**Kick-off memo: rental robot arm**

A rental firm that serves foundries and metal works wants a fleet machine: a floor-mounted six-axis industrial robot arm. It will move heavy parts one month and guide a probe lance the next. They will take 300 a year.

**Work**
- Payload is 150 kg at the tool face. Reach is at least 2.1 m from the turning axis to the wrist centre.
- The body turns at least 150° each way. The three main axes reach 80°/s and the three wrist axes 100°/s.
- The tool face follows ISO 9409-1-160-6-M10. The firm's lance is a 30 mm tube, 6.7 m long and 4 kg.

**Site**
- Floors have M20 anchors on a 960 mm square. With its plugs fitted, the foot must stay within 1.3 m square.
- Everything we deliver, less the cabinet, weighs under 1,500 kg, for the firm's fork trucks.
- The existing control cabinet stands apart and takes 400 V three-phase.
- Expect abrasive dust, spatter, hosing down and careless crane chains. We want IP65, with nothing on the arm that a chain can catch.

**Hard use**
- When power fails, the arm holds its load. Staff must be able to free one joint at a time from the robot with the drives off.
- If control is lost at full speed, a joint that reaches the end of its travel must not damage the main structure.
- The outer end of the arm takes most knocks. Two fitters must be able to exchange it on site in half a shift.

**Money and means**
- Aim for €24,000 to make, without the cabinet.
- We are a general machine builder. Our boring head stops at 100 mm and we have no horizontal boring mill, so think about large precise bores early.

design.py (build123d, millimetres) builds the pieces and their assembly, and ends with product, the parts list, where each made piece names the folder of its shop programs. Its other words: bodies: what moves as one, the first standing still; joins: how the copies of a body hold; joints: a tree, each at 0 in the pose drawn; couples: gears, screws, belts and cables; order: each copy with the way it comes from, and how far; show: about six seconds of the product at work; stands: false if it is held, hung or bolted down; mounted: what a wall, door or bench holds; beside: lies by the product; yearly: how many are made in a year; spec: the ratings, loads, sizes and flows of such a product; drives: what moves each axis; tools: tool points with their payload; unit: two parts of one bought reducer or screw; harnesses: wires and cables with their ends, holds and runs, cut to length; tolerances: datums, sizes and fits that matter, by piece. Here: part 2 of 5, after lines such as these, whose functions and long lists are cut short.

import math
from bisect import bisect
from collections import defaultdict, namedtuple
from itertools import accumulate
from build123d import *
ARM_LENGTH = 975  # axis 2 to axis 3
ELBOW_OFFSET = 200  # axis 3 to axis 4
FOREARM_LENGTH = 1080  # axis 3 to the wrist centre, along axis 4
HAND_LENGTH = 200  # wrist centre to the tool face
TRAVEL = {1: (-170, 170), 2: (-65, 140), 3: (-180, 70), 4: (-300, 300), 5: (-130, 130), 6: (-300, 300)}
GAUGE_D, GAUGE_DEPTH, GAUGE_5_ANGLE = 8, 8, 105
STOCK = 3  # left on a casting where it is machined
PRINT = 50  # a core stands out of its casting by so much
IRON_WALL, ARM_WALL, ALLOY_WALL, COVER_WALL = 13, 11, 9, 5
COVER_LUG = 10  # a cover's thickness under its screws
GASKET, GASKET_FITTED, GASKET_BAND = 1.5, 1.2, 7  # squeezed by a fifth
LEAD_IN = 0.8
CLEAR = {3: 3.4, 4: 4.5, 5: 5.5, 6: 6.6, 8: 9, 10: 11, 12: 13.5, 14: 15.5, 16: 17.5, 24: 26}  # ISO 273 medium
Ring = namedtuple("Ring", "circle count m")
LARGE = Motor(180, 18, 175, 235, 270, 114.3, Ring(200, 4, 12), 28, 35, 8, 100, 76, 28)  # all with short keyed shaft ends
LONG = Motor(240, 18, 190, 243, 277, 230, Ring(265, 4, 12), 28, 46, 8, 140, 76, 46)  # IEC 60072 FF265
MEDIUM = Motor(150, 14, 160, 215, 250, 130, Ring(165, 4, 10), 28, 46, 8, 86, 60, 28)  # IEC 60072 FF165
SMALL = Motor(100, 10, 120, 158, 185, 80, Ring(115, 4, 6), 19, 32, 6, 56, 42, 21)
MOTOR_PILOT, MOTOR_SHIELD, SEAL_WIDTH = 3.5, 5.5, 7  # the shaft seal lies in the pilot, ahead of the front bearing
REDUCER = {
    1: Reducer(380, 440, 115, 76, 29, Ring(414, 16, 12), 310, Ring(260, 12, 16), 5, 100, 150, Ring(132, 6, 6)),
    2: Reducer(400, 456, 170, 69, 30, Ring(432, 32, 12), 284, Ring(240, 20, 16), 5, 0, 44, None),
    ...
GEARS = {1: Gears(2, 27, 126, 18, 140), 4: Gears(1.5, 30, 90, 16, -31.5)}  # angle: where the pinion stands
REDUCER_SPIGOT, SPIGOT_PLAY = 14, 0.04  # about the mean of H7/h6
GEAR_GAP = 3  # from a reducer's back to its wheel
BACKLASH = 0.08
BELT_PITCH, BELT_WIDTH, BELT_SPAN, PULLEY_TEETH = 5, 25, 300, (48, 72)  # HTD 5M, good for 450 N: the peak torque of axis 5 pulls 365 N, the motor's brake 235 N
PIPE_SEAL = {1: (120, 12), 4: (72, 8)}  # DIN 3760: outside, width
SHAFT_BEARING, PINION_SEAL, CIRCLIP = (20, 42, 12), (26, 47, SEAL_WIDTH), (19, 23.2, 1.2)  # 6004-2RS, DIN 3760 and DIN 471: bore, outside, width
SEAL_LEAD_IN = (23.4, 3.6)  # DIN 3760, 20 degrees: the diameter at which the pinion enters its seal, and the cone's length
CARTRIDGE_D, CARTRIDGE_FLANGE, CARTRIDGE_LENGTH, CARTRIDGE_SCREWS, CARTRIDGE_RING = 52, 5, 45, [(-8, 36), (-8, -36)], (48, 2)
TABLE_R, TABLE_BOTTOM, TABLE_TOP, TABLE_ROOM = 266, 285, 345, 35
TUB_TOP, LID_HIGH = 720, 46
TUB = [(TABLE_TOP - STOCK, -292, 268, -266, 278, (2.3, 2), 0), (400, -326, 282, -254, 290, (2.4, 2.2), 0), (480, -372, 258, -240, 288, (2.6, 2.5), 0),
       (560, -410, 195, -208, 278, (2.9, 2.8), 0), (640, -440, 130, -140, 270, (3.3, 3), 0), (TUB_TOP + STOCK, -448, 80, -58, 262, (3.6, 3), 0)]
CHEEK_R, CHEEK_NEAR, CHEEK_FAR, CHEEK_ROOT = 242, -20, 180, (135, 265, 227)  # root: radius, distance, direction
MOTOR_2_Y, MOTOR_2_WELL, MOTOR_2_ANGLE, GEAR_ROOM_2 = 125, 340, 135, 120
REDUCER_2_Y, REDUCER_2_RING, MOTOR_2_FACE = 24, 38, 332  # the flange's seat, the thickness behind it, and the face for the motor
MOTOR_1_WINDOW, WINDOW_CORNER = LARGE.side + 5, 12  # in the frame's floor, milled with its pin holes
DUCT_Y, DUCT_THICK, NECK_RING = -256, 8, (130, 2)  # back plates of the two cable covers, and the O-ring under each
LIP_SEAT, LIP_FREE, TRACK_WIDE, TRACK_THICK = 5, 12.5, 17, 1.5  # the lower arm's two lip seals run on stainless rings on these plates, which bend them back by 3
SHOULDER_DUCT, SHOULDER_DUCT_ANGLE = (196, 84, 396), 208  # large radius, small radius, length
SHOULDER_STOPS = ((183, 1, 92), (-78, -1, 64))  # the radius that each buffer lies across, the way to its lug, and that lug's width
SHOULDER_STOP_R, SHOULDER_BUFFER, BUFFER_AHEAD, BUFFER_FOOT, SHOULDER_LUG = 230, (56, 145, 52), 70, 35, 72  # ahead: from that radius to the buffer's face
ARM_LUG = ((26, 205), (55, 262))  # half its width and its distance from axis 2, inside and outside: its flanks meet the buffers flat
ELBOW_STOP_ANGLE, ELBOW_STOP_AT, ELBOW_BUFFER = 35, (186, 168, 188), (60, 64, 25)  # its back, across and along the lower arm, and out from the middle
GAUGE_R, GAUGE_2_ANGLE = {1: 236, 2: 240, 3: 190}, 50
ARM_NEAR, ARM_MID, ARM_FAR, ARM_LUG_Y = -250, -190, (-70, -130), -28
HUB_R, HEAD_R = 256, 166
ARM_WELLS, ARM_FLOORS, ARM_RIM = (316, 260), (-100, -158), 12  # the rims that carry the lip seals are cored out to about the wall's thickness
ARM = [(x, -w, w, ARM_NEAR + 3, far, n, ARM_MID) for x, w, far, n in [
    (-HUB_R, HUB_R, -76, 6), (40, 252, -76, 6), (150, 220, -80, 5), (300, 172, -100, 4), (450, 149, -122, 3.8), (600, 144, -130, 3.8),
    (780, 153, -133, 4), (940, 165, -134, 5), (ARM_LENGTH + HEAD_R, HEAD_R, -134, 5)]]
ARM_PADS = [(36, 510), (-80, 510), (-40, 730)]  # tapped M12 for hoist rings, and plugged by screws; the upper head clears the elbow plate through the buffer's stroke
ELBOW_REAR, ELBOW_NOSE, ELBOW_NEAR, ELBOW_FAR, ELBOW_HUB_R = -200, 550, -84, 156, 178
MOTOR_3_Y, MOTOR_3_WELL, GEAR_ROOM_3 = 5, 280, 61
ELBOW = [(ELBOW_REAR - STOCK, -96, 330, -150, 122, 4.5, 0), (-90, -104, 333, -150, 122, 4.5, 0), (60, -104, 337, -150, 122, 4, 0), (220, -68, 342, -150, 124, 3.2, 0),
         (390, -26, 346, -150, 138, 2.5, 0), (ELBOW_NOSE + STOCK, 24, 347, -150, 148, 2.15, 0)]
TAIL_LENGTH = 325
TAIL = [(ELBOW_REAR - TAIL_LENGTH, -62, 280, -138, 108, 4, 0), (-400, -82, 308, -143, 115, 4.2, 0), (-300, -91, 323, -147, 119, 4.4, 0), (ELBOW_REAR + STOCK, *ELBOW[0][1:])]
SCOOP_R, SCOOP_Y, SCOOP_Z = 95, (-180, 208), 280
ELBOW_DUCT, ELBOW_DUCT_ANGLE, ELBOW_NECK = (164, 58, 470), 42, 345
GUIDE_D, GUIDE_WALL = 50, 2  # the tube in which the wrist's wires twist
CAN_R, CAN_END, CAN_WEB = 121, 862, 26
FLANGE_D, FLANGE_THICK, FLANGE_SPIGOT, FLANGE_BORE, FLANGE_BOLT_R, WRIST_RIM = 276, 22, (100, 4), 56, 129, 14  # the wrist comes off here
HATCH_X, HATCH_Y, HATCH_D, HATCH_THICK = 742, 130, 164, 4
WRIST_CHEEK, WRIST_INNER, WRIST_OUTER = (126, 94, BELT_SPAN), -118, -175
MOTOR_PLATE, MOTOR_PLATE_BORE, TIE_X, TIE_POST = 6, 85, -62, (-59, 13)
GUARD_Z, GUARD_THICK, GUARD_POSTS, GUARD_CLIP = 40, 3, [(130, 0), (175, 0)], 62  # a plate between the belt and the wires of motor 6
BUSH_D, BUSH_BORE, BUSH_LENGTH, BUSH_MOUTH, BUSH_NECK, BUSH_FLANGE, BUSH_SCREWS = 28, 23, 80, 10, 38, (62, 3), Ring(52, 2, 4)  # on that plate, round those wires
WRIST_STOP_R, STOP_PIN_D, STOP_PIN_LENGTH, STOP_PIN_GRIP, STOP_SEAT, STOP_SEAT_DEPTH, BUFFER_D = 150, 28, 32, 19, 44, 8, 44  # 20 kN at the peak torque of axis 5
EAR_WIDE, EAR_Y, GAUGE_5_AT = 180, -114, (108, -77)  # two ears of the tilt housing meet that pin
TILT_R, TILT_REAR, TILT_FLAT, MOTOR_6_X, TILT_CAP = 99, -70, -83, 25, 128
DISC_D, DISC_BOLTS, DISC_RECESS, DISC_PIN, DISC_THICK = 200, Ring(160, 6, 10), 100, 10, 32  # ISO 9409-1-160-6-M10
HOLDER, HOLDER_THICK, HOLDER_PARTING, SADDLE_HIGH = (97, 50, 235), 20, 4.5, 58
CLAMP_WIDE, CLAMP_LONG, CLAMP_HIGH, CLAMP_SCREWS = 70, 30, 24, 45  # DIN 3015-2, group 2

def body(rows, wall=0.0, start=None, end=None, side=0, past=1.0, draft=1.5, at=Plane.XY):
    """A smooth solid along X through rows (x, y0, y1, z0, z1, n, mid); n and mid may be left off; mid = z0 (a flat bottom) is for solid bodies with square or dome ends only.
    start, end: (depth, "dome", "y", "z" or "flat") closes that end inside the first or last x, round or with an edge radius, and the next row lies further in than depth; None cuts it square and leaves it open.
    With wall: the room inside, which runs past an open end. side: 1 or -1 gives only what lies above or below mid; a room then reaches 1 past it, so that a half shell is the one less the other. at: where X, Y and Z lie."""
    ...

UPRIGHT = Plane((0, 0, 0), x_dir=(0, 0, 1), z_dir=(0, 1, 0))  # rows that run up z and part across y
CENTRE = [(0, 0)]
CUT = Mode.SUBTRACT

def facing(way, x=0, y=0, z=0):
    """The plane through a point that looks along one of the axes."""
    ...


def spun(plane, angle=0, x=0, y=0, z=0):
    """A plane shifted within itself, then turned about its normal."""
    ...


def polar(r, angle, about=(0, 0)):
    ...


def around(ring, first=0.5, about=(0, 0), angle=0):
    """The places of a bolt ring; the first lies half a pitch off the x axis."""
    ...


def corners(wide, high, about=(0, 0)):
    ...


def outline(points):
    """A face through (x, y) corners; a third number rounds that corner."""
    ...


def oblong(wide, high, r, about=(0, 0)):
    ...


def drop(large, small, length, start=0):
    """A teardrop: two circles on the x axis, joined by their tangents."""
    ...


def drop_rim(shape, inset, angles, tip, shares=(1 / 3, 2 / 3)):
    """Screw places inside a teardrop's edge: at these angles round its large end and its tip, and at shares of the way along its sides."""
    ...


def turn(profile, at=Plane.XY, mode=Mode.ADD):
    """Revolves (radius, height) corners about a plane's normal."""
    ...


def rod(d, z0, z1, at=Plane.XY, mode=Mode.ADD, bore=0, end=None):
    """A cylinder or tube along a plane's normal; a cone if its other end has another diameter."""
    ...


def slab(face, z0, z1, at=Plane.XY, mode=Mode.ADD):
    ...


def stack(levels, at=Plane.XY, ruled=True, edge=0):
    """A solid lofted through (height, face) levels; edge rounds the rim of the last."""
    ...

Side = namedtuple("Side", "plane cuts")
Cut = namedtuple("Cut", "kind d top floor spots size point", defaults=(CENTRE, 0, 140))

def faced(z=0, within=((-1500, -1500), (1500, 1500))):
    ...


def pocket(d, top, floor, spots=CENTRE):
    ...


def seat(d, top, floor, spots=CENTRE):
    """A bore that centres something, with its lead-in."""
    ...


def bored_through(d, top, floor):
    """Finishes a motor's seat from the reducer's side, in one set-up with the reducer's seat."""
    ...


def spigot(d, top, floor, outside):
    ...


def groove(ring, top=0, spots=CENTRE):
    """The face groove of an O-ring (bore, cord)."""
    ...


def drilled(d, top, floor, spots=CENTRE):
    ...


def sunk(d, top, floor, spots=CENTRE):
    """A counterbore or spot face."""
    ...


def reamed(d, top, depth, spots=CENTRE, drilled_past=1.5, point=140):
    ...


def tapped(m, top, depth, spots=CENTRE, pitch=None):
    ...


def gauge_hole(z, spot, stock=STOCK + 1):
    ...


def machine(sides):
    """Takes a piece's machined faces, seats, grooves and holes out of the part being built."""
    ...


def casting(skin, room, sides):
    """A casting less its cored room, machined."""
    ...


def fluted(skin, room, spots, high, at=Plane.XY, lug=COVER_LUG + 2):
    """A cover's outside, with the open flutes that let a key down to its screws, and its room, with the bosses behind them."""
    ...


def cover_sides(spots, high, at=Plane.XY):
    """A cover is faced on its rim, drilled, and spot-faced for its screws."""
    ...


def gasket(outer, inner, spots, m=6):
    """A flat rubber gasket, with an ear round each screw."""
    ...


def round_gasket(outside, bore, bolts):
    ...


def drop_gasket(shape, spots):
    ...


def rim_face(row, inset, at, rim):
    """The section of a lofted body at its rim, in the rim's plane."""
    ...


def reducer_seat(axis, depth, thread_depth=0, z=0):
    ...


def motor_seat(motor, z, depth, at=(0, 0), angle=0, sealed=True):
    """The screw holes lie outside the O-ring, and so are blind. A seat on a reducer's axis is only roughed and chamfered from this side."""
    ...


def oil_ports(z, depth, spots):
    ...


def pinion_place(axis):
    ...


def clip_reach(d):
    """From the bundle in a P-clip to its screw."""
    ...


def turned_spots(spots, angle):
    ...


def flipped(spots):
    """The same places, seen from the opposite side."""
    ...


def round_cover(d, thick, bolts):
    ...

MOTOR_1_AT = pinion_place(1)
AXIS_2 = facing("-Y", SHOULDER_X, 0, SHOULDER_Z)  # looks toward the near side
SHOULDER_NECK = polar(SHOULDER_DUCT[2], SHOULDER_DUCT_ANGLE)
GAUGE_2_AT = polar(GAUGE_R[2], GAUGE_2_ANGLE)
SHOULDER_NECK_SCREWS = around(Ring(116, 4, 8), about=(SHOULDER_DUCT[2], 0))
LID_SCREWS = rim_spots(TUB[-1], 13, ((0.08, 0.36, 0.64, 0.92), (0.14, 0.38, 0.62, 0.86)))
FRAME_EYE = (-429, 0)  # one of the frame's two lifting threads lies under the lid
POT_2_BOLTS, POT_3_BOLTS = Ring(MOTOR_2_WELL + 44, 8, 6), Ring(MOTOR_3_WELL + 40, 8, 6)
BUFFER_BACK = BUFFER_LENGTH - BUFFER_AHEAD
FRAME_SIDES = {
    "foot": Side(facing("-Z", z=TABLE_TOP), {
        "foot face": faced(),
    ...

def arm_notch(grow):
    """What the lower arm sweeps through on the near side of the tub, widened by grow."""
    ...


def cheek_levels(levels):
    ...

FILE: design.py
def frame_skin():
    with BuildPart() as skin:
        add(body(TUB, at=UPRIGHT))
        rod(2 * SHOULDER_DUCT[1], 100, -DUCT_Y + STOCK, spun(AXIS_2, 0, *SHOULDER_NECK), end=2 * SHOULDER_DUCT[1] - 10)
        add(arm_notch(0), mode=CUT)
        add(stack(cheek_levels([(CHEEK_NEAR - STOCK, 1), (0, 0), (CHEEK_FAR + STOCK, 6)]), spun(AXIS_2, CHEEK_ROOT[2]), edge=26))
        turn([(0, STOCK - CHEEK_NEAR), (13, STOCK - CHEEK_NEAR), (14, 0), (4, -20), (0, -20)], spun(AXIS_2, GAUGE_2_ANGLE, *GAUGE_2_AT))  # the gauge's boss
        for angle, side, wide in SHOULDER_STOPS:  # the lugs behind the buffers; the rear one runs into the tub's wall
            at = (SHOULDER_STOP_R - SHOULDER_BUFFER[0] / 2 - 5 + wide / 2, side * (BUFFER_BACK - STOCK + SHOULDER_LUG / 2))
            add(stack([(z - CHEEK_NEAR, oblong(wide + more, SHOULDER_LUG + more, 6, at)) for z, more in ((-6, 3), (SHOULDER_BUFFER[2], 0))], spun(AXIS_2, angle), edge=3))
    return skin.part


def frame_room():
    _, x0, x1, y0, y1, n, mid = TUB[-1]
    mouth = [(z, x0 + 27, x1 - 27, y0 + 27, y1 - 27, n, mid) for z in (TUB_TOP - 60, TUB_TOP + PRINT)]
    floor, way, bore, ring = -CHEEK_NEAR - GEAR_ROOM_2, LONG.pilot / 2 - STOCK, REDUCER[2].barrel / 2 - STOCK, -REDUCER_2_Y - REDUCER_2_RING
    wall, boss, back = CHEEK_R - 2, MOTOR_2_FACE / 2 + 3, -MOTOR_2_Y - STOCK
    well, ledge, top = REDUCER[2].flange / 2 + 4, STOCK - REDUCER_2_Y, SHOULDER_BUFFER[2] - CHEEK_NEAR + 2
    with BuildPart() as leg:
        add(stack(cheek_levels([(CHEEK_NEAR + 12, IRON_WALL + 2), (CHEEK_FAR - 18, IRON_WALL + 7)]), spun(AXIS_2, CHEEK_ROOT[2]), edge=14))
    with BuildPart() as room:
        add(body(TUB, IRON_WALL, at=UPRIGHT))
        add(arm_notch(IRON_WALL), mode=CUT)
        split(bisect_by=Plane.XY.offset(TUB_TOP - 22), keep=Keep.BOTTOM)
        add(leg.part)
        split(bisect_by=Plane.XY.offset(TABLE_TOP + 40), keep=Keep.TOP)
        turn([(0, 40), (CHEEK_R + 30, 40), (CHEEK_R + 30, -8, 8), (wall + 1, ring, 8), (wall - 1, floor - IRON_WALL - 1, 10), (boss + 10, floor - IRON_WALL - 1, 6), (boss, back), (0, back)], AXIS_2, CUT)  # the wall round reducer 2
        slab(oblong(90, 30, 4, (25, -wall - 6)), floor - IRON_WALL, 0, AXIS_2, CUT)  # blunts the core where that wall runs into the cheek's
        add(body(mouth, at=UPRIGHT))
        rod(34, TUB_TOP - 36, TUB_TOP + STOCK, spun(Plane.XY, 0, *FRAME_EYE), CUT, end=32)
        rod(420, TABLE_TOP - PRINT, TABLE_TOP + 42, spun(Plane.XY, GEARS[1].angle))
        slab(oblong(MOTOR_1_WINDOW - 2 * STOCK, MOTOR_1_WINDOW - 2 * STOCK, WINDOW_CORNER - STOCK), TABLE_TOP - PRINT, TABLE_TOP + 44, spun(Plane.XY, GEARS[1].angle, *MOTOR_1_AT))
        rod(MOTOR_2_WELL + 4, -CHEEK_FAR + 30, -CHEEK_FAR - PRINT, AXIS_2, end=MOTOR_2_WELL)
        rod(92, 120, -DUCT_Y + PRINT, spun(AXIS_2, 0, *SHOULDER_NECK), end=84)
        turn([(0, top), (well, top), (well, ledge, 3), (bore, ledge), (bore, ring), (wall - IRON_WALL, ring, 8), (wall - IRON_WALL - 1, floor, 8),
              (way, floor), (way, -MOTOR_2_Y - 10), (0, -MOTOR_2_Y - 10)], AXIS_2)  # the well for the reducer's flange, the gear room, and the seats of reducer and motor, as cast
    return room.part


def make_turning_frame():
    return casting(frame_skin(), frame_room(), FRAME_SIDES)


TUB_LID_SIDES = cover_sides(LID_SCREWS, COVER_LUG + 3)


def tub_lid_shell():
    _, x0, x1, y0, y1, n, mid = TUB[-1]
    rows = [(-STOCK, x0, x1, y0, y1, n, mid), (LID_HIGH, x0 + 2, x1 - 2, y0 + 2, y1 - 2, n, mid)]
    return fluted(*(body(rows, wall, end=(32, "flat"), at=UPRIGHT) for wall in (0, COVER_WALL)), LID_SCREWS, LID_HIGH)


def make_tub_lid():
    return casting(*tub_lid_shell(), TUB_LID_SIDES)


def make_tub_gasket():
    return gasket(*(rim_face(TUB[-1], inset, UPRIGHT, Plane.XY) for inset in (0, GASKET_BAND)), LID_SCREWS)


def pot_shell(bolts, high):
    """A motor's pot cover with its flange."""
    r, w = bolts.circle / 2 - 17, COVER_WALL
    with BuildPart() as room:
        turn([(0, -STOCK - 1), (r - w, -STOCK - 1), (r - 10 - w, high - w, 40 - w), (0, high - w)])
    with BuildPart() as skin:
        turn([(0, -STOCK), (r + 28, -STOCK), (r + 27.5, COVER_LUG + 2, 2), (r, COVER_LUG + 2, 5), (r - 10, high, 40), (0, high)])
    return skin.part, room.part


POT_2, POT_3 = (POT_2_BOLTS, 246), (POT_3_BOLTS, 122)
POT_2_SIDES, POT_3_SIDES = (cover_sides(around(bolts), COVER_LUG + 3) for bolts in (POT_2_BOLTS, POT_3_BOLTS))


def make_motor_2_cover():
    return casting(*pot_shell(*POT_2), POT_2_SIDES)


def make_motor_3_cover():
    return casting(*pot_shell(*POT_3), POT_3_SIDES)


def make_motor_2_gasket():
    return round_gasket(POT_2_BOLTS.circle + 20, POT_2_BOLTS.circle - 24, POT_2_BOLTS)


def make_motor_3_gasket():
    return round_gasket(POT_3_BOLTS.circle + 20, POT_3_BOLTS.circle - 24, POT_3_BOLTS)


# ================================================================ cable covers: the joint's axis at the origin, the tip on +x
SHOULDER_COVER_SCREWS = drop_rim(SHOULDER_DUCT, 12, (155, 100), 60)
ELBOW_COVER_SCREWS = drop_rim(ELBOW_DUCT, 12, (155, 100), 75)
SHOULDER_COVER_SIDES = cover_sides(SHOULDER_COVER_SCREWS, COVER_LUG + 3)
ELBOW_COVER_SIDES = cover_sides(ELBOW_COVER_SCREWS, COVER_LUG + 3)
ELBOW_NECK_SCREWS = [(x, side * y) for x, y in ((ELBOW_NECK - 25, 52), (ELBOW_DUCT[2] - 22, 22)) for side in (1, -1)]
DUCT_CLIP, DUCT_LIP = 215, 8


def drop_shell(shape, levels, spots, ruled=False, edge=0):
    """A hollow teardrop through (height, less on the large radius, on the small one, on the length) levels."""
    large, small, length = shape
    high, w = levels[-1][0], COVER_WALL
    skin = stack([(z, drop(large - a, small - b, length - c)) for z, a, b, c in levels], ruled=ruled, edge=edge)
    walls = [(w * (1 - (z / high) ** 2 / 2), max(w * z / high, 1)) for z, *_ in levels]  # sideways and upward
    room = stack([(z - up, drop(large - a - side, small - b - side, length - c)) for (z, a, b, c), (side, up) in zip(levels, walls)], ruled=ruled)
    return fluted(skin, room, spots, high)


def shoulder_cover_shell():
    return drop_shell(SHOULDER_DUCT, [(-STOCK, 0, 0, 0), (26, 3, 3, 0), (54, 17, 15, 2), (76, 48, 35, 24), (93, 104, 62, 100)], SHOULDER_COVER_SCREWS)


def make_shoulder_cover():
    return casting(*shoulder_cover_shell(), SHOULDER_COVER_SIDES)


def elbow_cover_shell():
    return drop_shell(ELBOW_DUCT, [(-STOCK, 0, 0, 0), (30, 2, 2, 0), (42, 11, 8, 0), (100, 152, 42, 50)], ELBOW_COVER_SCREWS, ruled=True)


def make_elbow_cover():
    return casting(*elbow_cover_shell(), ELBOW_COVER_SIDES)


def make_shoulder_gasket():
    return drop_gasket(SHOULDER_DUCT, SHOULDER_COVER_SCREWS)


def make_elbow_gasket():
    return drop_gasket(ELBOW_DUCT, ELBOW_COVER_SCREWS)


def duct_sides(rim):
    return {"outside": Side(facing("+Z", z=DUCT_THICK), {"cover screws": tapped(6, 0, DUCT_THICK + 2, rim), "clip screw": tapped(6, 0, DUCT_THICK + 2, [(DUCT_CLIP, clip_reach(25))])})}


SHOULDER_PLATE_SIDES, ELBOW_PLATE_SIDES = duct_sides(SHOULDER_COVER_SCREWS), duct_sides(ELBOW_COVER_SCREWS)


def duct_plate(shape, well, neck, screws, sides):
    with BuildPart() as plate:
        with BuildSketch():
            add(drop(*shape))
            Circle(well / 2 - DUCT_LIP, mode=CUT)
            with Locations((neck - 6, 0)):
                SlotOverall(96, 70, mode=CUT)
            with Locations(*screws):
                Circle(CLEAR[8] / 2, mode=CUT)
        extrude(amount=DUCT_THICK)
        machine(sides)
    return plate.part


def make_shoulder_plate():
    return duct_plate(SHOULDER_DUCT, ARM_WELLS[0], SHOULDER_DUCT[2], SHOULDER_NECK_SCREWS, SHOULDER_PLATE_SIDES)


def make_elbow_plate():
    return duct_plate(ELBOW_DUCT, ARM_WELLS[1], ELBOW_NECK, ELBOW_NECK_SCREWS, ELBOW_PLATE_SIDES)


def seal_track(well):
    """A ring of bright stainless sheet, bonded to the back of a plate."""
    with BuildPart() as track:
        with BuildSketch():
            Circle(well / 2 + TRACK_WIDE)
            Circle(well / 2, mode=CUT)
        extrude(amount=-TRACK_THICK)
    return track.part


def make_hub_track():
    return seal_track(ARM_WELLS[0])


def make_head_track():
    return seal_track(ARM_WELLS[1])


# ================================================================ lower arm: axis 2 is its y axis, axis 3 lies above it
ARM_ENDS = [(0, 0), (0, ARM_LENGTH)]
ARM_POSTS = [(clip_reach(25), 138), (clip_reach(25), ARM_LENGTH - 111)]
ARM_EARTH, ARM_GAUGE_Y = (-50, 70), (-82, ARM_FAR[1])  # the hub's gauge seat passes over the buffers of axis 2
ARM_SIDES = {}
for name, axis, (_, z), far, well, floor, post in zip(("hub", "head"), (2, 3), ARM_ENDS, ARM_FAR, ARM_WELLS, ARM_FLOORS, ARM_POSTS):
    unit = REDUCER[axis]
    ARM_SIDES[f"{name} far"] = Side(facing("+Y", 0, far, z), {
        "joint face": pocket(unit.carrier + 50, STOCK + 1, 0),
        "carrier seat": seat(unit.carrier, 0, -unit.pilot),  # jig-ground, as the shop has no boring mill of this size
        "carrier screws": drilled(CLEAR[unit.output.m], -unit.pilot, floor - far - STOCK - 1, around(unit.output))})
    ARM_SIDES[f"{name} near"] = Side(facing("-Y", 0, ARM_NEAR, z), {
        "rim face": pocket(well + 56, STOCK + 1, 0),
        "seal seat": seat(well + 16, 0, -LIP_SEAT),
        "screw face": pocket(unit.output.circle + 36, ARM_NEAR - floor + STOCK + 1, ARM_NEAR - floor),
        "post seat": sunk(18, ARM_NEAR - floor + STOCK + 1, ARM_NEAR - floor, [(post[0], post[1] - z)]),
        "clip post": tapped(6, ARM_NEAR - floor, 12, [(post[0], post[1] - z)])})
ARM_SIDES["hub near"].cuts.update({"pad faces": pocket(44, STOCK + 1, 0, ARM_PADS), "pad screws": tapped(12, 0, 22, ARM_PADS)})
ARM_SIDES["hub far"].cuts.update(gauge_hole(ARM_GAUGE_Y[0] - ARM_FAR[0], *flipped([GAUGE_2_AT])), lug=faced(ARM_LUG_Y - ARM_FAR[0]))
ARM_SIDES["head far"].cuts.update(gauge_hole(0, (0, GAUGE_R[3])))
ARM_SIDES["hub near"].cuts["earth screw"] = tapped(6, ARM_NEAR - ARM_FLOORS[0], 10, [ARM_EARTH])
ARM_GAUGES = [(ARM_GAUGE_Y[0], *GAUGE_2_AT), (ARM_GAUGE_Y[1], 0, ARM_LENGTH - GAUGE_R[3])]
ARM_BARRELS = dict(start=(HUB_R, "z"), end=(HEAD_R, "z"), at=UPRIGHT)


def arm_skin():
    with BuildPart() as skin:
        add(body(ARM, **ARM_BARRELS))
        for axis, (_, z), far, well in zip((2, 3), ARM_ENDS, ARM_FAR, ARM_WELLS):
            rod(REDUCER[axis].carrier + 52, far - 26, far + STOCK, facing("+Y", z=z), end=REDUCER[axis].carrier + 40)
            rod(well + 54, -ARM_NEAR - 26, -ARM_NEAR + STOCK, facing("-Y", z=z), end=well + 46)
        (narrow, inner), (wide, outer) = ARM_LUG
        lug = lambda g: outline([(-narrow - g, inner - g, 4), (narrow + g, inner - g, 4), (wide + 2 * g, outer + g, 4), (-wide - 2 * g, outer + g, 4)])
        add(stack([(130, lug(2.5)), (-ARM_LUG_Y - STOCK, lug(0))], facing("-Y"), edge=2))
        for far, x, z in ARM_GAUGES:
            rod(32, far - 30, far + STOCK, facing("+Y", x, 0, z), end=26)
        for x, z in ARM_PADS:
            add(stack([(-12, oblong(36, 36, 12)), (STOCK, oblong(32, 32, 11))], facing("-Y", x, ARM_NEAR, z)))
    return skin.part


def arm_room():
    with BuildPart() as room:
        add(body(ARM, ARM_WALL, **ARM_BARRELS))
        for (_, z), well, floor in zip(ARM_ENDS, ARM_WELLS, ARM_FLOORS):
            rod(well - 8, floor - STOCK, floor + 30, facing("+Y", z=z), CUT, end=well + 60)
            rod(well + 32, -ARM_NEAR - 40, -ARM_NEAR - ARM_RIM, facing("-Y", z=z), end=well + 26)
            rod(well + 2, -ARM_NEAR - 30, -ARM_NEAR + PRINT, facing("-Y", z=z), end=well - 2)
        rod(130, ARM_FAR[0] - 48, ARM_FAR[0], facing("+Y", z=SHOULDER_STOP_R - 6), CUT, end=170)
        for far, x, z in ARM_GAUGES:
            rod(26, far - 20, far, facing("+Y", x, 0, z), CUT, end=40)
        for x, z in ARM_PADS:
            rod(30, -34, 0, facing("-Y", x, ARM_NEAR, z), CUT, end=44)
    return room.part


def make_lower_arm():
    return casting(arm_skin(), arm_room(), ARM_SIDES)


# ================================================================ elbow housing: axis 3 is its y axis, axis 4 runs along x above it
AXIS_3, AXIS_4 = facing("-Y"), facing("+X", z=ELBOW_OFFSET)
SHAFT_4_AT = pinion_place(4)
TAIL_PLANE = facing("-X", ELBOW_REAR, 0, ELBOW_OFFSET)
TAIL_SCREWS = [(-40, -113), (60, -113), (-107, 30), (135, 140), (-104, 200), (-60, 277), (80, 275), (101, -41)]
TAIL_WAY = (-26, -74)  # where the arm's harness passes the rear wall
TAIL_WINDOW = (14, 200)
GROMMET_D = GUIDE_D - 2 * GUIDE_WALL
GEAR_ROOM_4, BULKHEAD, GUIDE_SEAT = 64, 25, (19, 38)  # the guide tube's seat, from the gear room's floor
NOSE_PORT_X, NOSE_GAUGE_X, ELBOW_EYE_X = ELBOW_NOSE - 50, ELBOW_NOSE - 16, 60
MOTOR_3_POSTS, MOTOR_3_BUNDLE = [polar(115, angle) for angle in (-30, 12)], 14  # they hold that motor's cables off the drive shaft of axis 4


def elbow_stop_face(side):
    """The cast face that the buffer for one end of axis 3 is screwed to: parallel to the lower arm's flank there, but for its draft."""
    across, along, out = ELBOW_STOP_AT
    arm = ELBOW_STOP_ANGLE + side * (360 + TRAVEL[3][0] - TRAVEL[3][1]) / 2
    return Plane(spun(AXIS_3, arm).location * Pos(along, -side * across, out) * Rot(-side * 88.5, 0, 0))

ELBOW_SIDES = {
    "far": Side(facing("+Y", y=ELBOW_FAR), {
        "cover face": pocket(2 * ELBOW_HUB_R + 4, STOCK + 1, 0),
        "motor face": pocket(248, MOTOR_3_Y - ELBOW_FAR + STOCK + 1, MOTOR_3_Y - ELBOW_FAR),
        **motor_seat(MEDIUM, MOTOR_3_Y - ELBOW_FAR, 32),
        "oil ports": oil_ports(MOTOR_3_Y - ELBOW_FAR, 34, [(0, 98), (0, -98)]),
        "cable posts": tapped(6, MOTOR_3_Y - ELBOW_FAR, 12, MOTOR_3_POSTS),
        "cover screws": tapped(6, 0, 13, around(POT_3_BOLTS)),
        **gauge_hole(-10, (NOSE_GAUGE_X, -ELBOW_OFFSET), 8),
        "plug seat": sunk(24, 2, -12, [(NOSE_PORT_X, -ELBOW_OFFSET)]),
        "nose port": oil_ports(-12, 32, [(NOSE_PORT_X, -ELBOW_OFFSET)])}),
    "near": Side(AXIS_3.offset(-ELBOW_NEAR), {
        "neck face": faced(ELBOW_NEAR - DUCT_Y),
        "reducer face": pocket(REDUCER[3].flange + 4, STOCK + 1, 0),
        **reducer_seat(3, GEAR_ROOM_3),  # the shop has no boring head of this size: this seat and the motor's are jig-ground in one holding
        "motor bore": bored_through(MEDIUM.pilot, -GEAR_ROOM_3, ELBOW_NEAR - MOTOR_3_Y - 1),
        "plug seat": sunk(24, 66, 54, [(NOSE_PORT_X, ELBOW_OFFSET)]),
        "nose port": oil_ports(54, 26, [(NOSE_PORT_X, ELBOW_OFFSET)]),
        "neck seal": groove(NECK_RING, ELBOW_NEAR - DUCT_Y, [polar(ELBOW_NECK, ELBOW_DUCT_ANGLE)]),
        "neck screws": tapped(8, ELBOW_NEAR - DUCT_Y, 20, turned_spots(ELBOW_NECK_SCREWS, ELBOW_DUCT_ANGLE))}),
    "gauge": Side(spun(AXIS_3, 0, 0, -GAUGE_R[3], -ELBOW_NEAR), gauge_hole(0, (0, 0))),
    "rear": Side(TAIL_PLANE, {
        "rear face": faced(),
        **motor_seat(SMALL, 0, 22, flipped([SHAFT_4_AT])[0], sealed=False),
        "grommet seat": seat(GROMMET_D, 0, -22, [TAIL_WAY]),
        "guide seat": seat(GUIDE_D + 0.2, 0, -22),
        "cover screws": tapped(6, 0, 13, TAIL_SCREWS)}),
    "nose": Side(AXIS_4.offset(ELBOW_NOSE), {
        "nose face": faced(),
        **reducer_seat(4, GEAR_ROOM_4),
        "seal seat": seat(PIPE_SEAL[4][0], -GEAR_ROOM_4, -GEAR_ROOM_4 - PIPE_SEAL[4][1]),
        "pipe way": pocket(REDUCER[4].pipe + 8, -GEAR_ROOM_4 - PIPE_SEAL[4][1], -GEAR_ROOM_4 - GUIDE_SEAT[0]),
        "guide seat": pocket(GUIDE_D + 0.4, -GEAR_ROOM_4 - GUIDE_SEAT[0], -GEAR_ROOM_4 - GUIDE_SEAT[1] - 1),
        "bearing seat": seat(CARTRIDGE_D, -GEAR_ROOM_4, -GEAR_ROOM_4 - BULKHEAD - 2, [SHAFT_4_AT]),
        "cartridge screws": tapped(6, -GEAR_ROOM_4, 13, turned_spots([(math.hypot(*SHAFT_4_AT) + x, y) for x, y in CARTRIDGE_SCREWS], GEARS[4].angle))}),
    "crown": Side(facing("+Z", ELBOW_EYE_X, 0, ELBOW[2][2]), {"eye bolt": tapped(12, 0, 24)}),
    **{f"stop {k}": Side(elbow_stop_face(side), {"buffer screws": tapped(6, 0, 15, [(0, 18), (0, -18)])}) for k, side in enumerate((1, -1), 1)},
}


def scoops(grow=0):
    """The long hollows in the two upper edges of the elbow's tail."""
    r = SCOOP_R + grow
    for y in SCOOP_Y:
        turn([(0, -560), (r + 24, -560), (r, -110, 200), (r - 45, 30), (0, 30)], spun(facing("+X", 0, y, SCOOP_Z), 90), CUT)


def elbow_neck(levels):
    return stack([(z, drop(72 - less, ELBOW_DUCT[1] - 10 - less, ELBOW_DUCT[2], ELBOW_NECK)) for z, less in levels], spun(AXIS_3, ELBOW_DUCT_ANGLE))


def elbow_lug():
    """The wedge between the two buffers of axis 3; the neck backs it."""
    across, along, out = ELBOW_STOP_AT
    half = (360 + TRAVEL[3][0] - TRAVEL[3][1]) / 2
    levels = []
    for z in (100, out + 38):
        n = across + (z - out) * math.tan(math.radians(1.5))
        (x, y), = turned_spots([(along + 40, -n)], half)
        levels.append((z, outline([(n / math.sin(math.radians(half)), 0, 5), (x, -y, 5), (506 - n, 12 - y, 5), (506 - n, y - 12, 5), (x, y, 5)])))
    return stack(levels, spun(AXIS_3, ELBOW_STOP_ANGLE))


def elbow_skin():
    floor = STOCK - ELBOW_NEAR - GEAR_ROOM_3
    with BuildPart() as skin:
        add(body(ELBOW, at=Plane.XZ))
        scoops()
        turn([(0, -ELBOW_FAR - STOCK), (ELBOW_HUB_R - 5, -ELBOW_FAR - STOCK), (ELBOW_HUB_R, 2), (ELBOW_HUB_R - 3, -ELBOW_NEAR + 20, 3), (0, -ELBOW_NEAR + 20)], spun(AXIS_3, 90))
        add(elbow_neck([(-1, -7), (-DUCT_Y + STOCK, 0)]))
        add(elbow_lug())
        add(stack([(z, drop(r + 4, r, GAUGE_R[3], 160)) for z, r in ((0, 16), (STOCK - ELBOW_NEAR, 13))], spun(AXIS_3, -90)))
        turn([(0, 140), (171.5, 140), (170, -ELBOW_NEAR + STOCK), (135, -ELBOW_NEAR + STOCK), (133, floor, 4), (0, floor)], spun(AXIS_3, 90), CUT)  # the reducer's seat, as cast
    return skin.part


def elbow_room():
    bulkhead = ELBOW_NOSE - GEAR_ROOM_4
    with BuildPart() as room:
        add(body(ELBOW, ALLOY_WALL, at=Plane.XZ))
        scoops(ALLOY_WALL)
        split(bisect_by=Plane.YZ.offset(ELBOW_REAR + 20), keep=Keep.TOP)
        split(bisect_by=Plane.YZ.offset(ELBOW_NOSE - 34), keep=Keep.BOTTOM)
        turn([(0, bulkhead - BULKHEAD), (130, bulkhead - BULKHEAD, 8), (132, ELBOW_NOSE), (0, ELBOW_NOSE)], spun(AXIS_4, 90), CUT)  # the wall round gear room 4
        slab(oblong(400, 240, 5, (0, 80)), bulkhead - BULKHEAD, ELBOW_NOSE, AXIS_4, CUT)
        turn([(0, 150), (184, 150), (182, 46, 8), (152, 44, 6), (150, -MOTOR_3_Y - STOCK, 6), (0, -MOTOR_3_Y - STOCK)], spun(AXIS_3, -90), CUT)  # the wall round reducer 3
        rod(2 * ELBOW_HUB_R - 14, 22 - ELBOW_FAR, -ELBOW_FAR, spun(AXIS_3, -90), CUT, end=2 * ELBOW_HUB_R)
        rod(90, 100, 124, spun(AXIS_3, ELBOW_STOP_ANGLE, *polar(262, ELBOW_STOP_ANGLE - 3)), CUT, end=150)
        rod(34, ELBOW[2][2] - 36, ELBOW[2][2], spun(Plane.XY, 0, ELBOW_EYE_X), CUT, end=48)
        rod(GUIDE_D + 22, bulkhead - GUIDE_SEAT[1], bulkhead - 20, AXIS_4, CUT, end=GUIDE_D + 34)
        rod(MOTOR_3_WELL + 8, -MOTOR_3_Y - STOCK, -ELBOW_FAR - PRINT, spun(AXIS_3, -90), end=MOTOR_3_WELL)
        add(elbow_neck([(12, ALLOY_WALL - 7), (-DUCT_Y - 28, ALLOY_WALL)]))
        rod(80, -DUCT_Y - 30, -DUCT_Y + PRINT, spun(AXIS_3, 0, *polar(ELBOW_NECK, ELBOW_DUCT_ANGLE)), end=76)
        turn([(0, bulkhead - 42), (31, bulkhead - 42), (22, bulkhead - 32), (22, bulkhead + STOCK), (115, bulkhead + STOCK, 4), (115, ELBOW_NOSE + PRINT), (0, ELBOW_NOSE + PRINT)], AXIS_4)
        rod(112, -26, PRINT, spun(TAIL_PLANE, 0, *TAIL_WINDOW))
    return room.part


def make_elbow_housing():
    return casting(elbow_skin(), elbow_room(), ELBOW_SIDES)


TAIL_SIDES = cover_sides(TAIL_SCREWS, 0, TAIL_PLANE)  # a bit on a 350 extension reaches the screws along the flutes


def tail_shell():
    solids = []
    for wall in (0, COVER_WALL):
        with BuildPart() as part:
            add(body(TAIL, wall, start=(46, "flat"), at=Plane.XZ))
            scoops(wall)
        solids.append(part.part)
    return fluted(*solids, TAIL_SCREWS, TAIL_LENGTH, TAIL_PLANE, COVER_LUG)


def make_tail_cover():
    return casting(*tail_shell(), TAIL_SIDES)


def make_tail_gasket():
    scoop = lambda inset: [Pos(y, ELBOW_OFFSET - SCOOP_Z) * Face(Wire.make_circle(SCOOP_R + 5 + inset)) for y in SCOOP_Y]
    return gasket(*((rim_face(ELBOW[0], inset, Plane.XZ, TAIL_PLANE) - scoop(inset)).face() for inset in (0, GASKET_BAND)), TAIL_SCREWS)


GUIDE_LENGTH = ELBOW_NOSE - GEAR_ROOM_4 - GUIDE_SEAT[0] - ELBOW_REAR


def make_guide_tube():
    with BuildPart() as tube:
        rod(GUIDE_D, -GUIDE_LENGTH, 0, bore=GROMMET_D)
    return tube.part


# ================================================================ wrist housing: axis 4 is its x axis
ALONG_X = facing("+X")
OUTPUT_4 = ELBOW_NOSE + REDUCER[4].nose + REDUCER[4].thick
CAN_START = OUTPUT_4 + FLANGE_THICK
AXIS_5 = facing("-Y", FOREARM_LENGTH)
BELT_PLANE = spun(AXIS_5.offset(-WRIST_OUTER), 180)  # its x runs from axis 5 back to motor 5
BELT_COVER_SCREWS = drop_rim(WRIST_CHEEK, 10, (150, 90), 48, (0.5,))
MOTOR_PLATE_SCREWS = corners(132, 44, (BELT_SPAN, 0))
HATCH_BOLTS = Ring(HATCH_D - 20, 6, 6)
WRIST_CLIP, HAND_BUNDLE = (205, 62), 8
WRIST_GAUGE = turned_spots([GAUGE_5_AT], 180 - GAUGE_5_ANGLE)  # it goes through the cheek; a sealed plug shuts it under the belt cover
FLANGE_BOLTS = [polar(FLANGE_BOLT_R, side * 90 + 15 * (k - 2.5)) for side in (1, -1) for k in range(6)]  # above and below, where cheek and hatch leave a driver its way
FLANGE_PIN = [(-105, 0)]
WRIST_SIDES = {
    "outer": Side(BELT_PLANE, {
        "cover face": faced(),
        "counterbores": sunk(14, 0, -32, around(REDUCER[5].case)),
        "reducer screws": drilled(CLEAR[8], -32, WRIST_OUTER - WRIST_INNER - STOCK - 1, around(REDUCER[5].case)),
        "motor plate screws": tapped(6, 0, 13, MOTOR_PLATE_SCREWS),
        "clip screw": tapped(6, 0, 13, [(WRIST_CLIP[0], WRIST_CLIP[1] + clip_reach(HAND_BUNDLE))]),
        "guard posts": tapped(6, 0, 12, GUARD_POSTS),
        "gauge port": oil_ports(0, 14, WRIST_GAUGE),
        "gauge hole": reamed(GAUGE_D, 0, WRIST_INNER - WRIST_OUTER + 1, WRIST_GAUGE),
        "cover screws": tapped(6, 0, 13, BELT_COVER_SCREWS)}),
    "inner": Side(facing("+Y", FOREARM_LENGTH, WRIST_INNER), {
        "hatch face": faced(HATCH_Y - WRIST_INNER, ((HATCH_X - FOREARM_LENGTH - 104, -200), (0, 200))),
        "reducer face": pocket(REDUCER[5].flange + 12, STOCK + 2, 0),
        "stop seat": sunk(STOP_SEAT, 0, -STOP_SEAT_DEPTH, [(-WRIST_STOP_R, 0)]),
        "stop screw": tapped(12, -STOP_SEAT_DEPTH, 27, [(-WRIST_STOP_R, 0)]),
        "reducer seat": seat(REDUCER[5].barrel, 0, WRIST_OUTER - WRIST_INNER - 0.5),
        "hatch screws": tapped(6, HATCH_Y - WRIST_INNER, 15, around(HATCH_BOLTS, about=(HATCH_X - FOREARM_LENGTH, 0)))}),
    "rear": Side(facing("-X", CAN_START), {
        "joint face": faced(),
        "flange seat": seat(FLANGE_SPIGOT[0], 0, -FLANGE_SPIGOT[1] - 1),
        "grommet seat": seat(GROMMET_D, -FLANGE_SPIGOT[1] - 1, -CAN_WEB - 2),
        "back of the rim": Cut("back", 2 * CAN_R + 2, -WRIST_RIM, -WRIST_RIM - 8, CENTRE, FLANGE_D + 8),
        "flange screws": drilled(CLEAR[8], 0, -WRIST_RIM - STOCK - 1, FLANGE_BOLTS),
        "flange pin": reamed(10, 0, 13, FLANGE_PIN)}),
}
# The wrist flange's z = 0 is the face that the wrist lies on.
FLANGE_BACK = -FLANGE_THICK - REDUCER[4].pilot
FLANGE_SIDES = {"face": Side(Plane.XY, {
    "counterbores": sunk(18, 0, -11, around(REDUCER[4].output)),
    "carrier screws": drilled(CLEAR[10], -11, -FLANGE_THICK - 1, around(REDUCER[4].output)),
    "wrist screws": tapped(8, 0, 19, FLANGE_BOLTS),
    "wrist pin": reamed(10, 0, 12, FLANGE_PIN)}),
    "rim": Side(facing("+X", FLANGE_D / 2, 0, FLANGE_BACK / 2), {"gauge hole": reamed(GAUGE_D, 0, GAUGE_DEPTH, drilled_past=0, point=118)})}


def flange_profiles():
    """Outside and bore, from the face toward the wrist and from the back."""
    r, c, b, s, high = FLANGE_D / 2, REDUCER[4].carrier / 2, FLANGE_BORE / 2, (FLANGE_SPIGOT[0] - SPIGOT_PLAY) / 2, FLANGE_SPIGOT[1]
    return (([(s - LEAD_IN, high), (s, high - LEAD_IN), (s, 0), (r - 1, 0), (r, -1)], [(b + 1.5, high), (b, high - 1.5)]),
            ([(r - 1, FLANGE_BACK), (r, FLANGE_BACK + 1)], [(c + LEAD_IN, FLANGE_BACK), (c, FLANGE_BACK + LEAD_IN), (c, -FLANGE_THICK), (b, -FLANGE_THICK)]))


def make_wrist_flange():
    (face, mouth), (back, bore) = flange_profiles()
    with BuildPart() as flange:
        turn([*face, *back[::-1], *bore, *mouth[::-1]], spun(Plane.XY, 180))
        machine(FLANGE_SIDES)
    return flange.part


def wrist_skin():
    large, small, length = WRIST_CHEEK
    thick, rim = WRIST_INNER - WRIST_OUTER, CAN_START + WRIST_RIM + STOCK
    with BuildPart() as skin:
        turn([(0, CAN_START - STOCK), (FLANGE_D / 2, CAN_START - STOCK), (FLANGE_D / 2, rim - 0.5), (CAN_R + 3, rim + 1), (CAN_R - 2, rim + 7, 4), (CAN_R, CAN_END - 12, 42), (0, CAN_END)], ALONG_X)
        add(stack([(STOCK, drop(large, small, length)), (2 - thick, drop(large - 1, small - 1, length))], BELT_PLANE, edge=8))
        rod(REDUCER[5].flange + 4, -20, -thick - STOCK, BELT_PLANE, end=REDUCER[5].flange - 4)
        rod(2 * small - 6, -20, -126, spun(BELT_PLANE, 0, length), end=2 * small - 10)
        rod(HATCH_D + 14, 60, HATCH_Y + STOCK, facing("+Y", HATCH_X), end=HATCH_D + 2)
    return skin.part


def wrist_room():
    web, half = CAN_START + CAN_WEB, SMALL.side / 2 + 5
    opening = [(-half, -half, 14), (half, -half, 14), (half, half - 4, 14), (half - 31, half + 22, 14), (26 - half, half + 22, 14), (-half, half + 4, 14)]  # motor 5, and the cables beside it
    with BuildPart() as room:
        turn([(0, CAN_START - PRINT), (20, CAN_START - PRINT), (20, web - 1), (CAN_R - 12, web + 2, 8), (CAN_R - 10, CAN_END - 22, 32), (0, CAN_END - 10)], ALONG_X)
        slab(outline(opening), -130, PRINT, spun(BELT_PLANE, 0, BELT_SPAN))
        rod(REDUCER[5].barrel - 2 * STOCK, WRIST_OUTER - WRIST_INNER - PRINT, PRINT, BELT_PLANE)
        rod(HATCH_D - 40, 50, HATCH_Y + PRINT, facing("+Y", HATCH_X))
    return room.part


def make_wrist_housing():
    return casting(wrist_skin(), wrist_room(), WRIST_SIDES)


def make_wrist_hatch():
    return round_cover(HATCH_D, HATCH_THICK, HATCH_BOLTS)


def make_hatch_gasket():
    return round_gasket(HATCH_D, HATCH_D - 38, HATCH_BOLTS)


BELT_COVER_SIDES = cover_sides(BELT_COVER_SCREWS, COVER_LUG + 3)


def belt_cover_shell():
    return drop_shell(WRIST_CHEEK, [(-STOCK, 0, 0, 0), (18, 3, 3, 0), (38, 16, 17, 0), (55, 46, 44, 24), (66, 84, 68, 120)], BELT_COVER_SCREWS)


def make_belt_cover():
    return casting(*belt_cover_shell(), BELT_COVER_SIDES)


def make_belt_gasket():
    return drop_gasket(WRIST_CHEEK, BELT_COVER_SCREWS)


GUARD_SIDES = {"face": Side(facing("+Z", z=GUARD_THICK), {
    "clip screw": tapped(6, 0, GUARD_THICK + 2, [(GUARD_CLIP, -clip_reach(HAND_BUNDLE))]),
    "bush screws": tapped(BUSH_SCREWS.m, 0, GUARD_THICK + 2, around(BUSH_SCREWS))})}


def make_belt_guard():
    with BuildPart() as guard:
        with BuildSketch():
            add(drop(62, 52, GUARD_POSTS[1][0]))
            Circle(BUSH_NECK / 2 + 0.2, mode=CUT)
            with Locations(*GUARD_POSTS):
                Circle(CLEAR[6] / 2, mode=CUT)
        extrude(amount=GUARD_THICK)
        machine(GUARD_SIDES)
    return guard.part


def bush_outside():
    """From the tip to the mouth, which is z = 0."""
    r, neck, (flange, thick) = BUSH_D / 2, BUSH_NECK / 2, BUSH_FLANGE
    return [(r - 1, -BUSH_LENGTH), (r, 1 - BUSH_LENGTH), (r, -thick - GUARD_THICK), (neck, -thick - GUARD_THICK), (neck, -thick), (flange / 2, -thick), (flange / 2, 0)]


def make_cable_bush():
    """It stands still inside the turning pipe of axis 5, so that the wires bend over a round mouth that doesn't move under them."""
    with BuildPart() as bush:
        turn([*bush_outside(), (BUSH_BORE / 2, 0, BUSH_MOUTH), (BUSH_BORE / 2, 1 - BUSH_LENGTH), (BUSH_BORE / 2 + 0.5, -BUSH_LENGTH)])
        with Locations(*around(BUSH_SCREWS)):
            Hole(CLEAR[BUSH_SCREWS.m] / 2)
    return bush.part


# ================================================================ tilt housing: the wrist centre is its origin, axis 6 its x axis
OUTPUT_5 = WRIST_INNER + REDUCER[5].nose + REDUCER[5].thick
OUTPUT_6 = HAND_LENGTH - DISC_THICK
TILT_FRONT = OUTPUT_6 - REDUCER[6].nose - REDUCER[6].thick
TILT_BACK = facing("-X", TILT_REAR)
CAP_SCREWS = [(y, side * z) for y, z in ((62, 62), (-40, 75)) for side in (1, -1)]
TILT_PORTS, TILT_PORT_Y, GAUGE_6_X = [(72, 22), (72, -22)], TILT_R - 8, 102
TILT_SIDES = {
    "rear": Side(TILT_BACK, {
        "cover face": faced(),
        "motor face": pocket(138, TILT_REAR - MOTOR_6_X + STOCK + 4, TILT_REAR - MOTOR_6_X),
        **motor_seat(SMALL, TILT_REAR - MOTOR_6_X, 24),
        "cover screws": tapped(6, 0, 13, CAP_SCREWS)}),
    "front": Side(facing("+X", TILT_FRONT), {"reducer face": faced(), **reducer_seat(6, 22, 14), "motor bore": bored_through(SMALL.pilot, MOTOR_6_X + 24 - TILT_FRONT, MOTOR_6_X - 1 - TILT_FRONT)}),
    "side": Side(facing("-Y", y=TILT_FLAT), {
        "ears": faced(TILT_FLAT - EAR_Y),
        "flange room": pocket(REDUCER[5].flange + 6, TILT_FLAT - EAR_Y, TILT_R + TILT_FLAT + 1),
        "flat": pocket(208, TILT_R + TILT_FLAT + 1, 0),
        "gauge hole": reamed(GAUGE_D, TILT_FLAT - EAR_Y, GAUGE_DEPTH, [GAUGE_5_AT]),
        "carrier seat": seat(REDUCER[5].carrier, 0, -REDUCER[5].pilot),
        "cable way": seat(56, -REDUCER[5].pilot, -28, [(-10, 0)]),
        "carrier screws": tapped(8, -REDUCER[5].pilot, 16, around(REDUCER[5].output))}),
    "port": Side(facing("+Y", y=TILT_PORT_Y), {
        "plug seats": sunk(24, 9, 0, TILT_PORTS), "oil ports": oil_ports(0, 15, TILT_PORTS), "oil ways": drilled(8, -17, -46, TILT_PORTS), **gauge_hole(5, (GAUGE_6_X, 0))}),
    "inside": Side(TILT_BACK, {"tie post": tapped(6, TILT_REAR - MOTOR_6_X, 11, [TIE_POST])}),
}


def tilt_skin():
    with BuildPart() as skin:
        turn([(0, TILT_REAR - STOCK), (TILT_R, TILT_REAR - STOCK), (TILT_R, TILT_FRONT + STOCK), (0, TILT_FRONT + STOCK)], ALONG_X)
        add(stack([(-y, oblong(long, wide, 3, (TILT_FRONT + STOCK - long / 2, 0))) for y, long, wide in ((-20, 41, EAR_WIDE + 4), (EAR_Y - STOCK, 37, EAR_WIDE))], facing("-Y")))  # the ears
        add(stack([(0, oblong(16, 2 * TILT_R - 1, 3)), (66, oblong(12, 2 * TILT_R - 5, 3))], facing("+Y", TILT_REAR + 24)))  # two lugs for the fixture's clamps
        rod(140, 50, -TILT_FLAT + STOCK + 1, facing("-Y"), end=138)
        rod(202, -TILT_FLAT + STOCK, STOCK + 1 - EAR_Y, facing("-Y"), CUT, end=205)
    return skin.part


def tilt_room():
    face = MOTOR_6_X - STOCK
    with BuildPart() as room:
        turn([(0, TILT_REAR - PRINT), (75, TILT_REAR - PRINT), (75, TILT_REAR + 20), (88, TILT_REAR + 24, 6), (88, face - 2, 8), (37, face), (37, face + 21), (56, face + 22, 6),
              (56, TILT_FRONT - 19), (73, TILT_FRONT - 18), (73, TILT_FRONT + PRINT), (0, TILT_FRONT + PRINT)], ALONG_X)
        slab(outline([(-72, -70), (-70, 0), (-72, 70), (-100, 70), (-100, -70)]), TILT_REAR - PRINT - 1, face + 1, ALONG_X, CUT)  # the wall that reducer 5 is screwed to
    return room.part


def make_tilt_housing():
    return casting(tilt_skin(), tilt_room(), TILT_SIDES)


CAP_SIDES = cover_sides(CAP_SCREWS, COVER_LUG + 3, TILT_BACK)
CAP = [(x, less - TILT_R, TILT_R - less, less - TILT_R, -TILT_FLAT - less, (2.3, 2), 0) for x, less in ((TILT_REAR - TILT_CAP, 3), (TILT_REAR + STOCK, 0))]


def cap_shell():
    return fluted(*(body(CAP, wall, start=(28, "flat"), at=Plane.XZ) for wall in (0, COVER_WALL)), CAP_SCREWS, TILT_CAP, TILT_BACK)


def make_motor_6_cover():
    return casting(*cap_shell(), CAP_SIDES)


def make_motor_6_gasket():
    return gasket(*(rim_face(CAP[-1], inset, Plane.XZ, TILT_BACK) for inset in (0, 2 * GASKET_BAND)), CAP_SCREWS)


# ================================================================ tool disc and lance holder: the tool face is z = 0
DISC_PIN_AT = [(DISC_BOLTS.circle / 2, 0)]
DISC_RECESS_DEPTH, DISC_RIM, DISC_HUB = 8, 20, 146
DISC_SIDES = {"face": Side(Plane.XY, {
    "counterbores": sunk(23, -DISC_RECESS_DEPTH, -23, around(REDUCER[6].output)),
    "carrier screws": drilled(CLEAR[14], -23, -DISC_THICK - 1, around(REDUCER[6].output)),
    "tool screws": tapped(DISC_BOLTS.m, 0, DISC_RIM + 3, around(DISC_BOLTS)),
    "tool pin": reamed(DISC_PIN, 0, 12, DISC_PIN_AT)}),
    "rim": Side(facing("-Y", 0, -DISC_D / 2, -DISC_RIM / 2), {"gauge hole": reamed(GAUGE_D, 0, GAUGE_DEPTH, drilled_past=0, point=118)})}
DISC_OUTSIDE = [(DISC_D / 2 - 1, 0), (DISC_D / 2, -1), (DISC_D / 2, 1 - DISC_RIM), (DISC_D / 2 - 1, -DISC_RIM), (DISC_HUB / 2, -DISC_RIM),
                (DISC_HUB / 2, 1 - DISC_THICK - REDUCER[6].pilot), (DISC_HUB / 2 - 1, -DISC_THICK - REDUCER[6].pilot)]


def make_tool_disc():
    back, r, recess = -DISC_THICK - REDUCER[6].pilot, REDUCER[6].carrier / 2, DISC_RECESS / 2
    with BuildPart() as disc:
        turn([*DISC_OUTSIDE, (r + LEAD_IN, back), (r, back + LEAD_IN), (r, -DISC_THICK), (12.5, -DISC_THICK), (12.5, -DISC_RECESS_DEPTH),
              (recess, -DISC_RECESS_DEPTH), (recess, -LEAD_IN), (recess + LEAD_IN, 0)])
        machine(DISC_SIDES)
    return disc.part


SADDLES = [0, HOLDER[2]]
HOLDER_SIDES = {
    "top": Side(facing("+Z", z=SADDLE_HIGH), {
        "saddles": faced(),
        "screw seats": sunk(19, HOLDER_THICK + 3 - SADDLE_HIGH, HOLDER_THICK - SADDLE_HIGH, around(DISC_BOLTS)),
        "flange screws": drilled(CLEAR[10], HOLDER_THICK - SADDLE_HIGH, -SADDLE_HIGH - STOCK - 1, around(DISC_BOLTS)),
        "clamp screws": tapped(10, 0, 24, [(x, side * CLAMP_SCREWS / 2) for x in SADDLES for side in (1, -1)])}),
    "under": Side(facing("-Z"), {"spigot face": faced(6), "spigot": spigot(DISC_RECESS - 0.1, 6, 0, 204), "tool pin": reamed(DISC_PIN + 0.1, 0, 12, DISC_PIN_AT)}),
}


def holder_skin():
    large, small, length = HOLDER
    with BuildPart() as skin:
        add(stack([(3, drop(large + 1.5, small - 1.5, length)), (HOLDER_PARTING, drop(large + 3, small, length)), (HOLDER_THICK + 2, drop(large + 2, small - 1, length))], edge=4))
        turn([(0, 3), (large, 3), (large - 0.5, -STOCK), (54, -STOCK), (53, -6 - STOCK), (0, -6 - STOCK)])
        for x in SADDLES:
            add(stack([(10, oblong(CLAMP_LONG + 8, CLAMP_WIDE + 10, 8, (x, 0))), (SADDLE_HIGH + STOCK, oblong(CLAMP_LONG + 2, CLAMP_WIDE + 4, 5, (x, 0)))]))
    return skin.part


def make_lance_holder():
    return casting(holder_skin(), None, HOLDER_SIDES)


# ================================================================ gears, shafts, pulleys and pipes
def teeth(module, count):
    """The outline of an involute spur gear, 20 degrees, with a tooth on +x."""
    pitch, pressure = module * count / 2, math.radians(20)
    base, tip, root = pitch * math.cos(pressure), pitch + module, pitch - 1.25 * module
    roll = lambda r: math.tan(a := math.acos(min(base / r, 1))) - a
    half = lambda r: math.degrees((math.pi * module / 2 - BACKLASH) / (2 * pitch) + roll(pitch) - roll(r))
    low, edges = max(base, root), []
    for k in range(count):
        on = lambda r, side, k=k: polar(r, k * 360 / count + side * half(r))
        for side in (-1, 1):
            edges.append(Edge.make_three_point_arc(on(low, side), on((2 * low + tip) / 3, side), on(tip, side)))
            if root < low:
                edges.append(Edge.make_line(on(root, side), on(low, side)))
        edges += [Edge.make_line(on(tip, -1), on(tip, 1)), Edge.make_line(on(root, 1), on(root, -1, k + 1))]
    return Face(Wire(edges))


def key_top(motor):
    """From the shaft's axis to the floor of a hub's keyway, DIN 6885."""
    return motor.shaft / 2 + {6: 2.8, 8: 3.3}[motor.key]


def keyed_bore(motor, z0, z1):
    """A hub slides on by hand, H7/h6."""
    r = (motor.shaft + HUB_PLAY) / 2
    turn([(0, z0 - 0.5), (r + 1, z0 - 0.5), (r, z0 + 0.5), (r, z1 - 0.5), (r + 1, z1 + 0.5), (0, z1 + 0.5)], mode=CUT)
    slab(outline(corners(key_top(motor), motor.key, (key_top(motor) / 2, 0))), z0 - 0.5, z1 + 0.5, mode=CUT)


PINION_WIDTH, PINION_HUB, PINION_LENGTH = {1: 21, 4: 18}, 44, 41
PINION_RECESS = (36, 11)  # in pinion 1, for its washer and the head of its screw: diameter, depth
KEY_LENGTH, KEY_DEPTH, KEY_INSET = 20, 3.5, 13  # DIN 6885 A 6 x 6; its middle from the shaft's end
HUB_D, HUB_LENGTH, HUB_GAP, CLAW_HIGH, HUB_PLAY, SET_SCREW = 40, 25, 16, 14, 0.02, 6  # jaw coupling, size 19
CARTRIDGE_START = PINION_WIDTH[4] + GEAR_GAP  # along the pinion, from its free face
PINION_NECK, PINION_GROOVE = CARTRIDGE_START + SEAL_WIDTH + 2, CARTRIDGE_START + CARTRIDGE_LENGTH
PINION_TAIL = PINION_GROOVE + 4
PINION_END = PINION_TAIL + HUB_LENGTH + 1
PINION_STEPS = [(PINION_SEAL[0], PINION_WIDTH[4], PINION_NECK), (SHAFT_BEARING[0], PINION_NECK, PINION_TAIL), (SMALL.shaft, PINION_TAIL, PINION_END)]  # for seal, bearings and coupling: diameter, from, to
CIRCLIP_GROOVE, CARTRIDGE_GROOVE = (CIRCLIP[0], PINION_GROOVE, 1.3), (CARTRIDGE_D - 3.2, 23, 2.5)  # diameter, from, width
BEARING_PLACES = (PINION_NECK - CARTRIDGE_START, CARTRIDGE_LENGTH - SHAFT_BEARING[2])  # in the cartridge


def key_seats(d, places):
    r = SMALL.key / 2
    for z in places:
        slab(drop(r, r, KEY_LENGTH / 2 - r, r - KEY_LENGTH / 2), -KEY_DEPTH, 1, spun(facing("+X", d / 2, 0, z), 90), CUT)


def turned_groove(d, start, width):
    rod(d + 6, start, start + width, mode=CUT, bore=d)


def pinion_recess():
    """From the mouth to the floor."""
    r, depth = PINION_RECESS[0] / 2, PINION_RECESS[1]
    return [(r + 0.5, 0), (r, 0.5), (r, depth - 0.4), (r - 0.4, depth)]


def make_pinion_1():
    with BuildPart() as gear:
        extrude(teeth(GEARS[1].module, GEARS[1].pinion), PINION_WIDTH[1], dir=(0, 0, 1))
        rod(PINION_HUB, PINION_WIDTH[1], PINION_LENGTH)
        turn([(0, 0), *pinion_recess(), (0, PINION_RECESS[1])], mode=CUT)
        keyed_bore(LARGE, PINION_RECESS[1], PINION_LENGTH)
    return gear.part


def seal_journal(stock=0):
    """From the bearing's shoulder up the lead-in to the teeth."""
    (d, start, end), (entry, long) = PINION_STEPS[0], SEAL_LEAD_IN
    return [(entry / 2 + stock, end), (d / 2 + stock, end - long), (d / 2 + stock, start)]


def make_pinion_4():
    """In one with its shaft, so that no keyway passes the seal."""
    with BuildPart() as gear:
        extrude(teeth(GEARS[4].module, GEARS[4].pinion), PINION_WIDTH[4], dir=(0, 0, 1))
        turn([(0, PINION_NECK), *seal_journal(), (0, PINION_WIDTH[4])], spun(Plane.XY, 180))
        for d, z0, z1 in PINION_STEPS[1:]:
            turn([(0, z0), (d / 2, z0), (d / 2, z1 - 0.3), (d / 2 - 0.3, z1), (0, z1)], spun(Plane.XY, 180))
        turned_groove(*CIRCLIP_GROOVE)
        key_seats(SMALL.shaft, [PINION_END - KEY_INSET])
    return gear.part

def cartridge_flange():
    (x, y), half = CARTRIDGE_SCREWS[0], CARTRIDGE_D / 2 + 0.5
    side = [(half, 14, 12), (x + 5, y + 7, 8), (x - 6, y + 7, 6), (-half, 18, 12)]
    return outline([*side, *((u, -v, r) for u, v, r in side[::-1])])
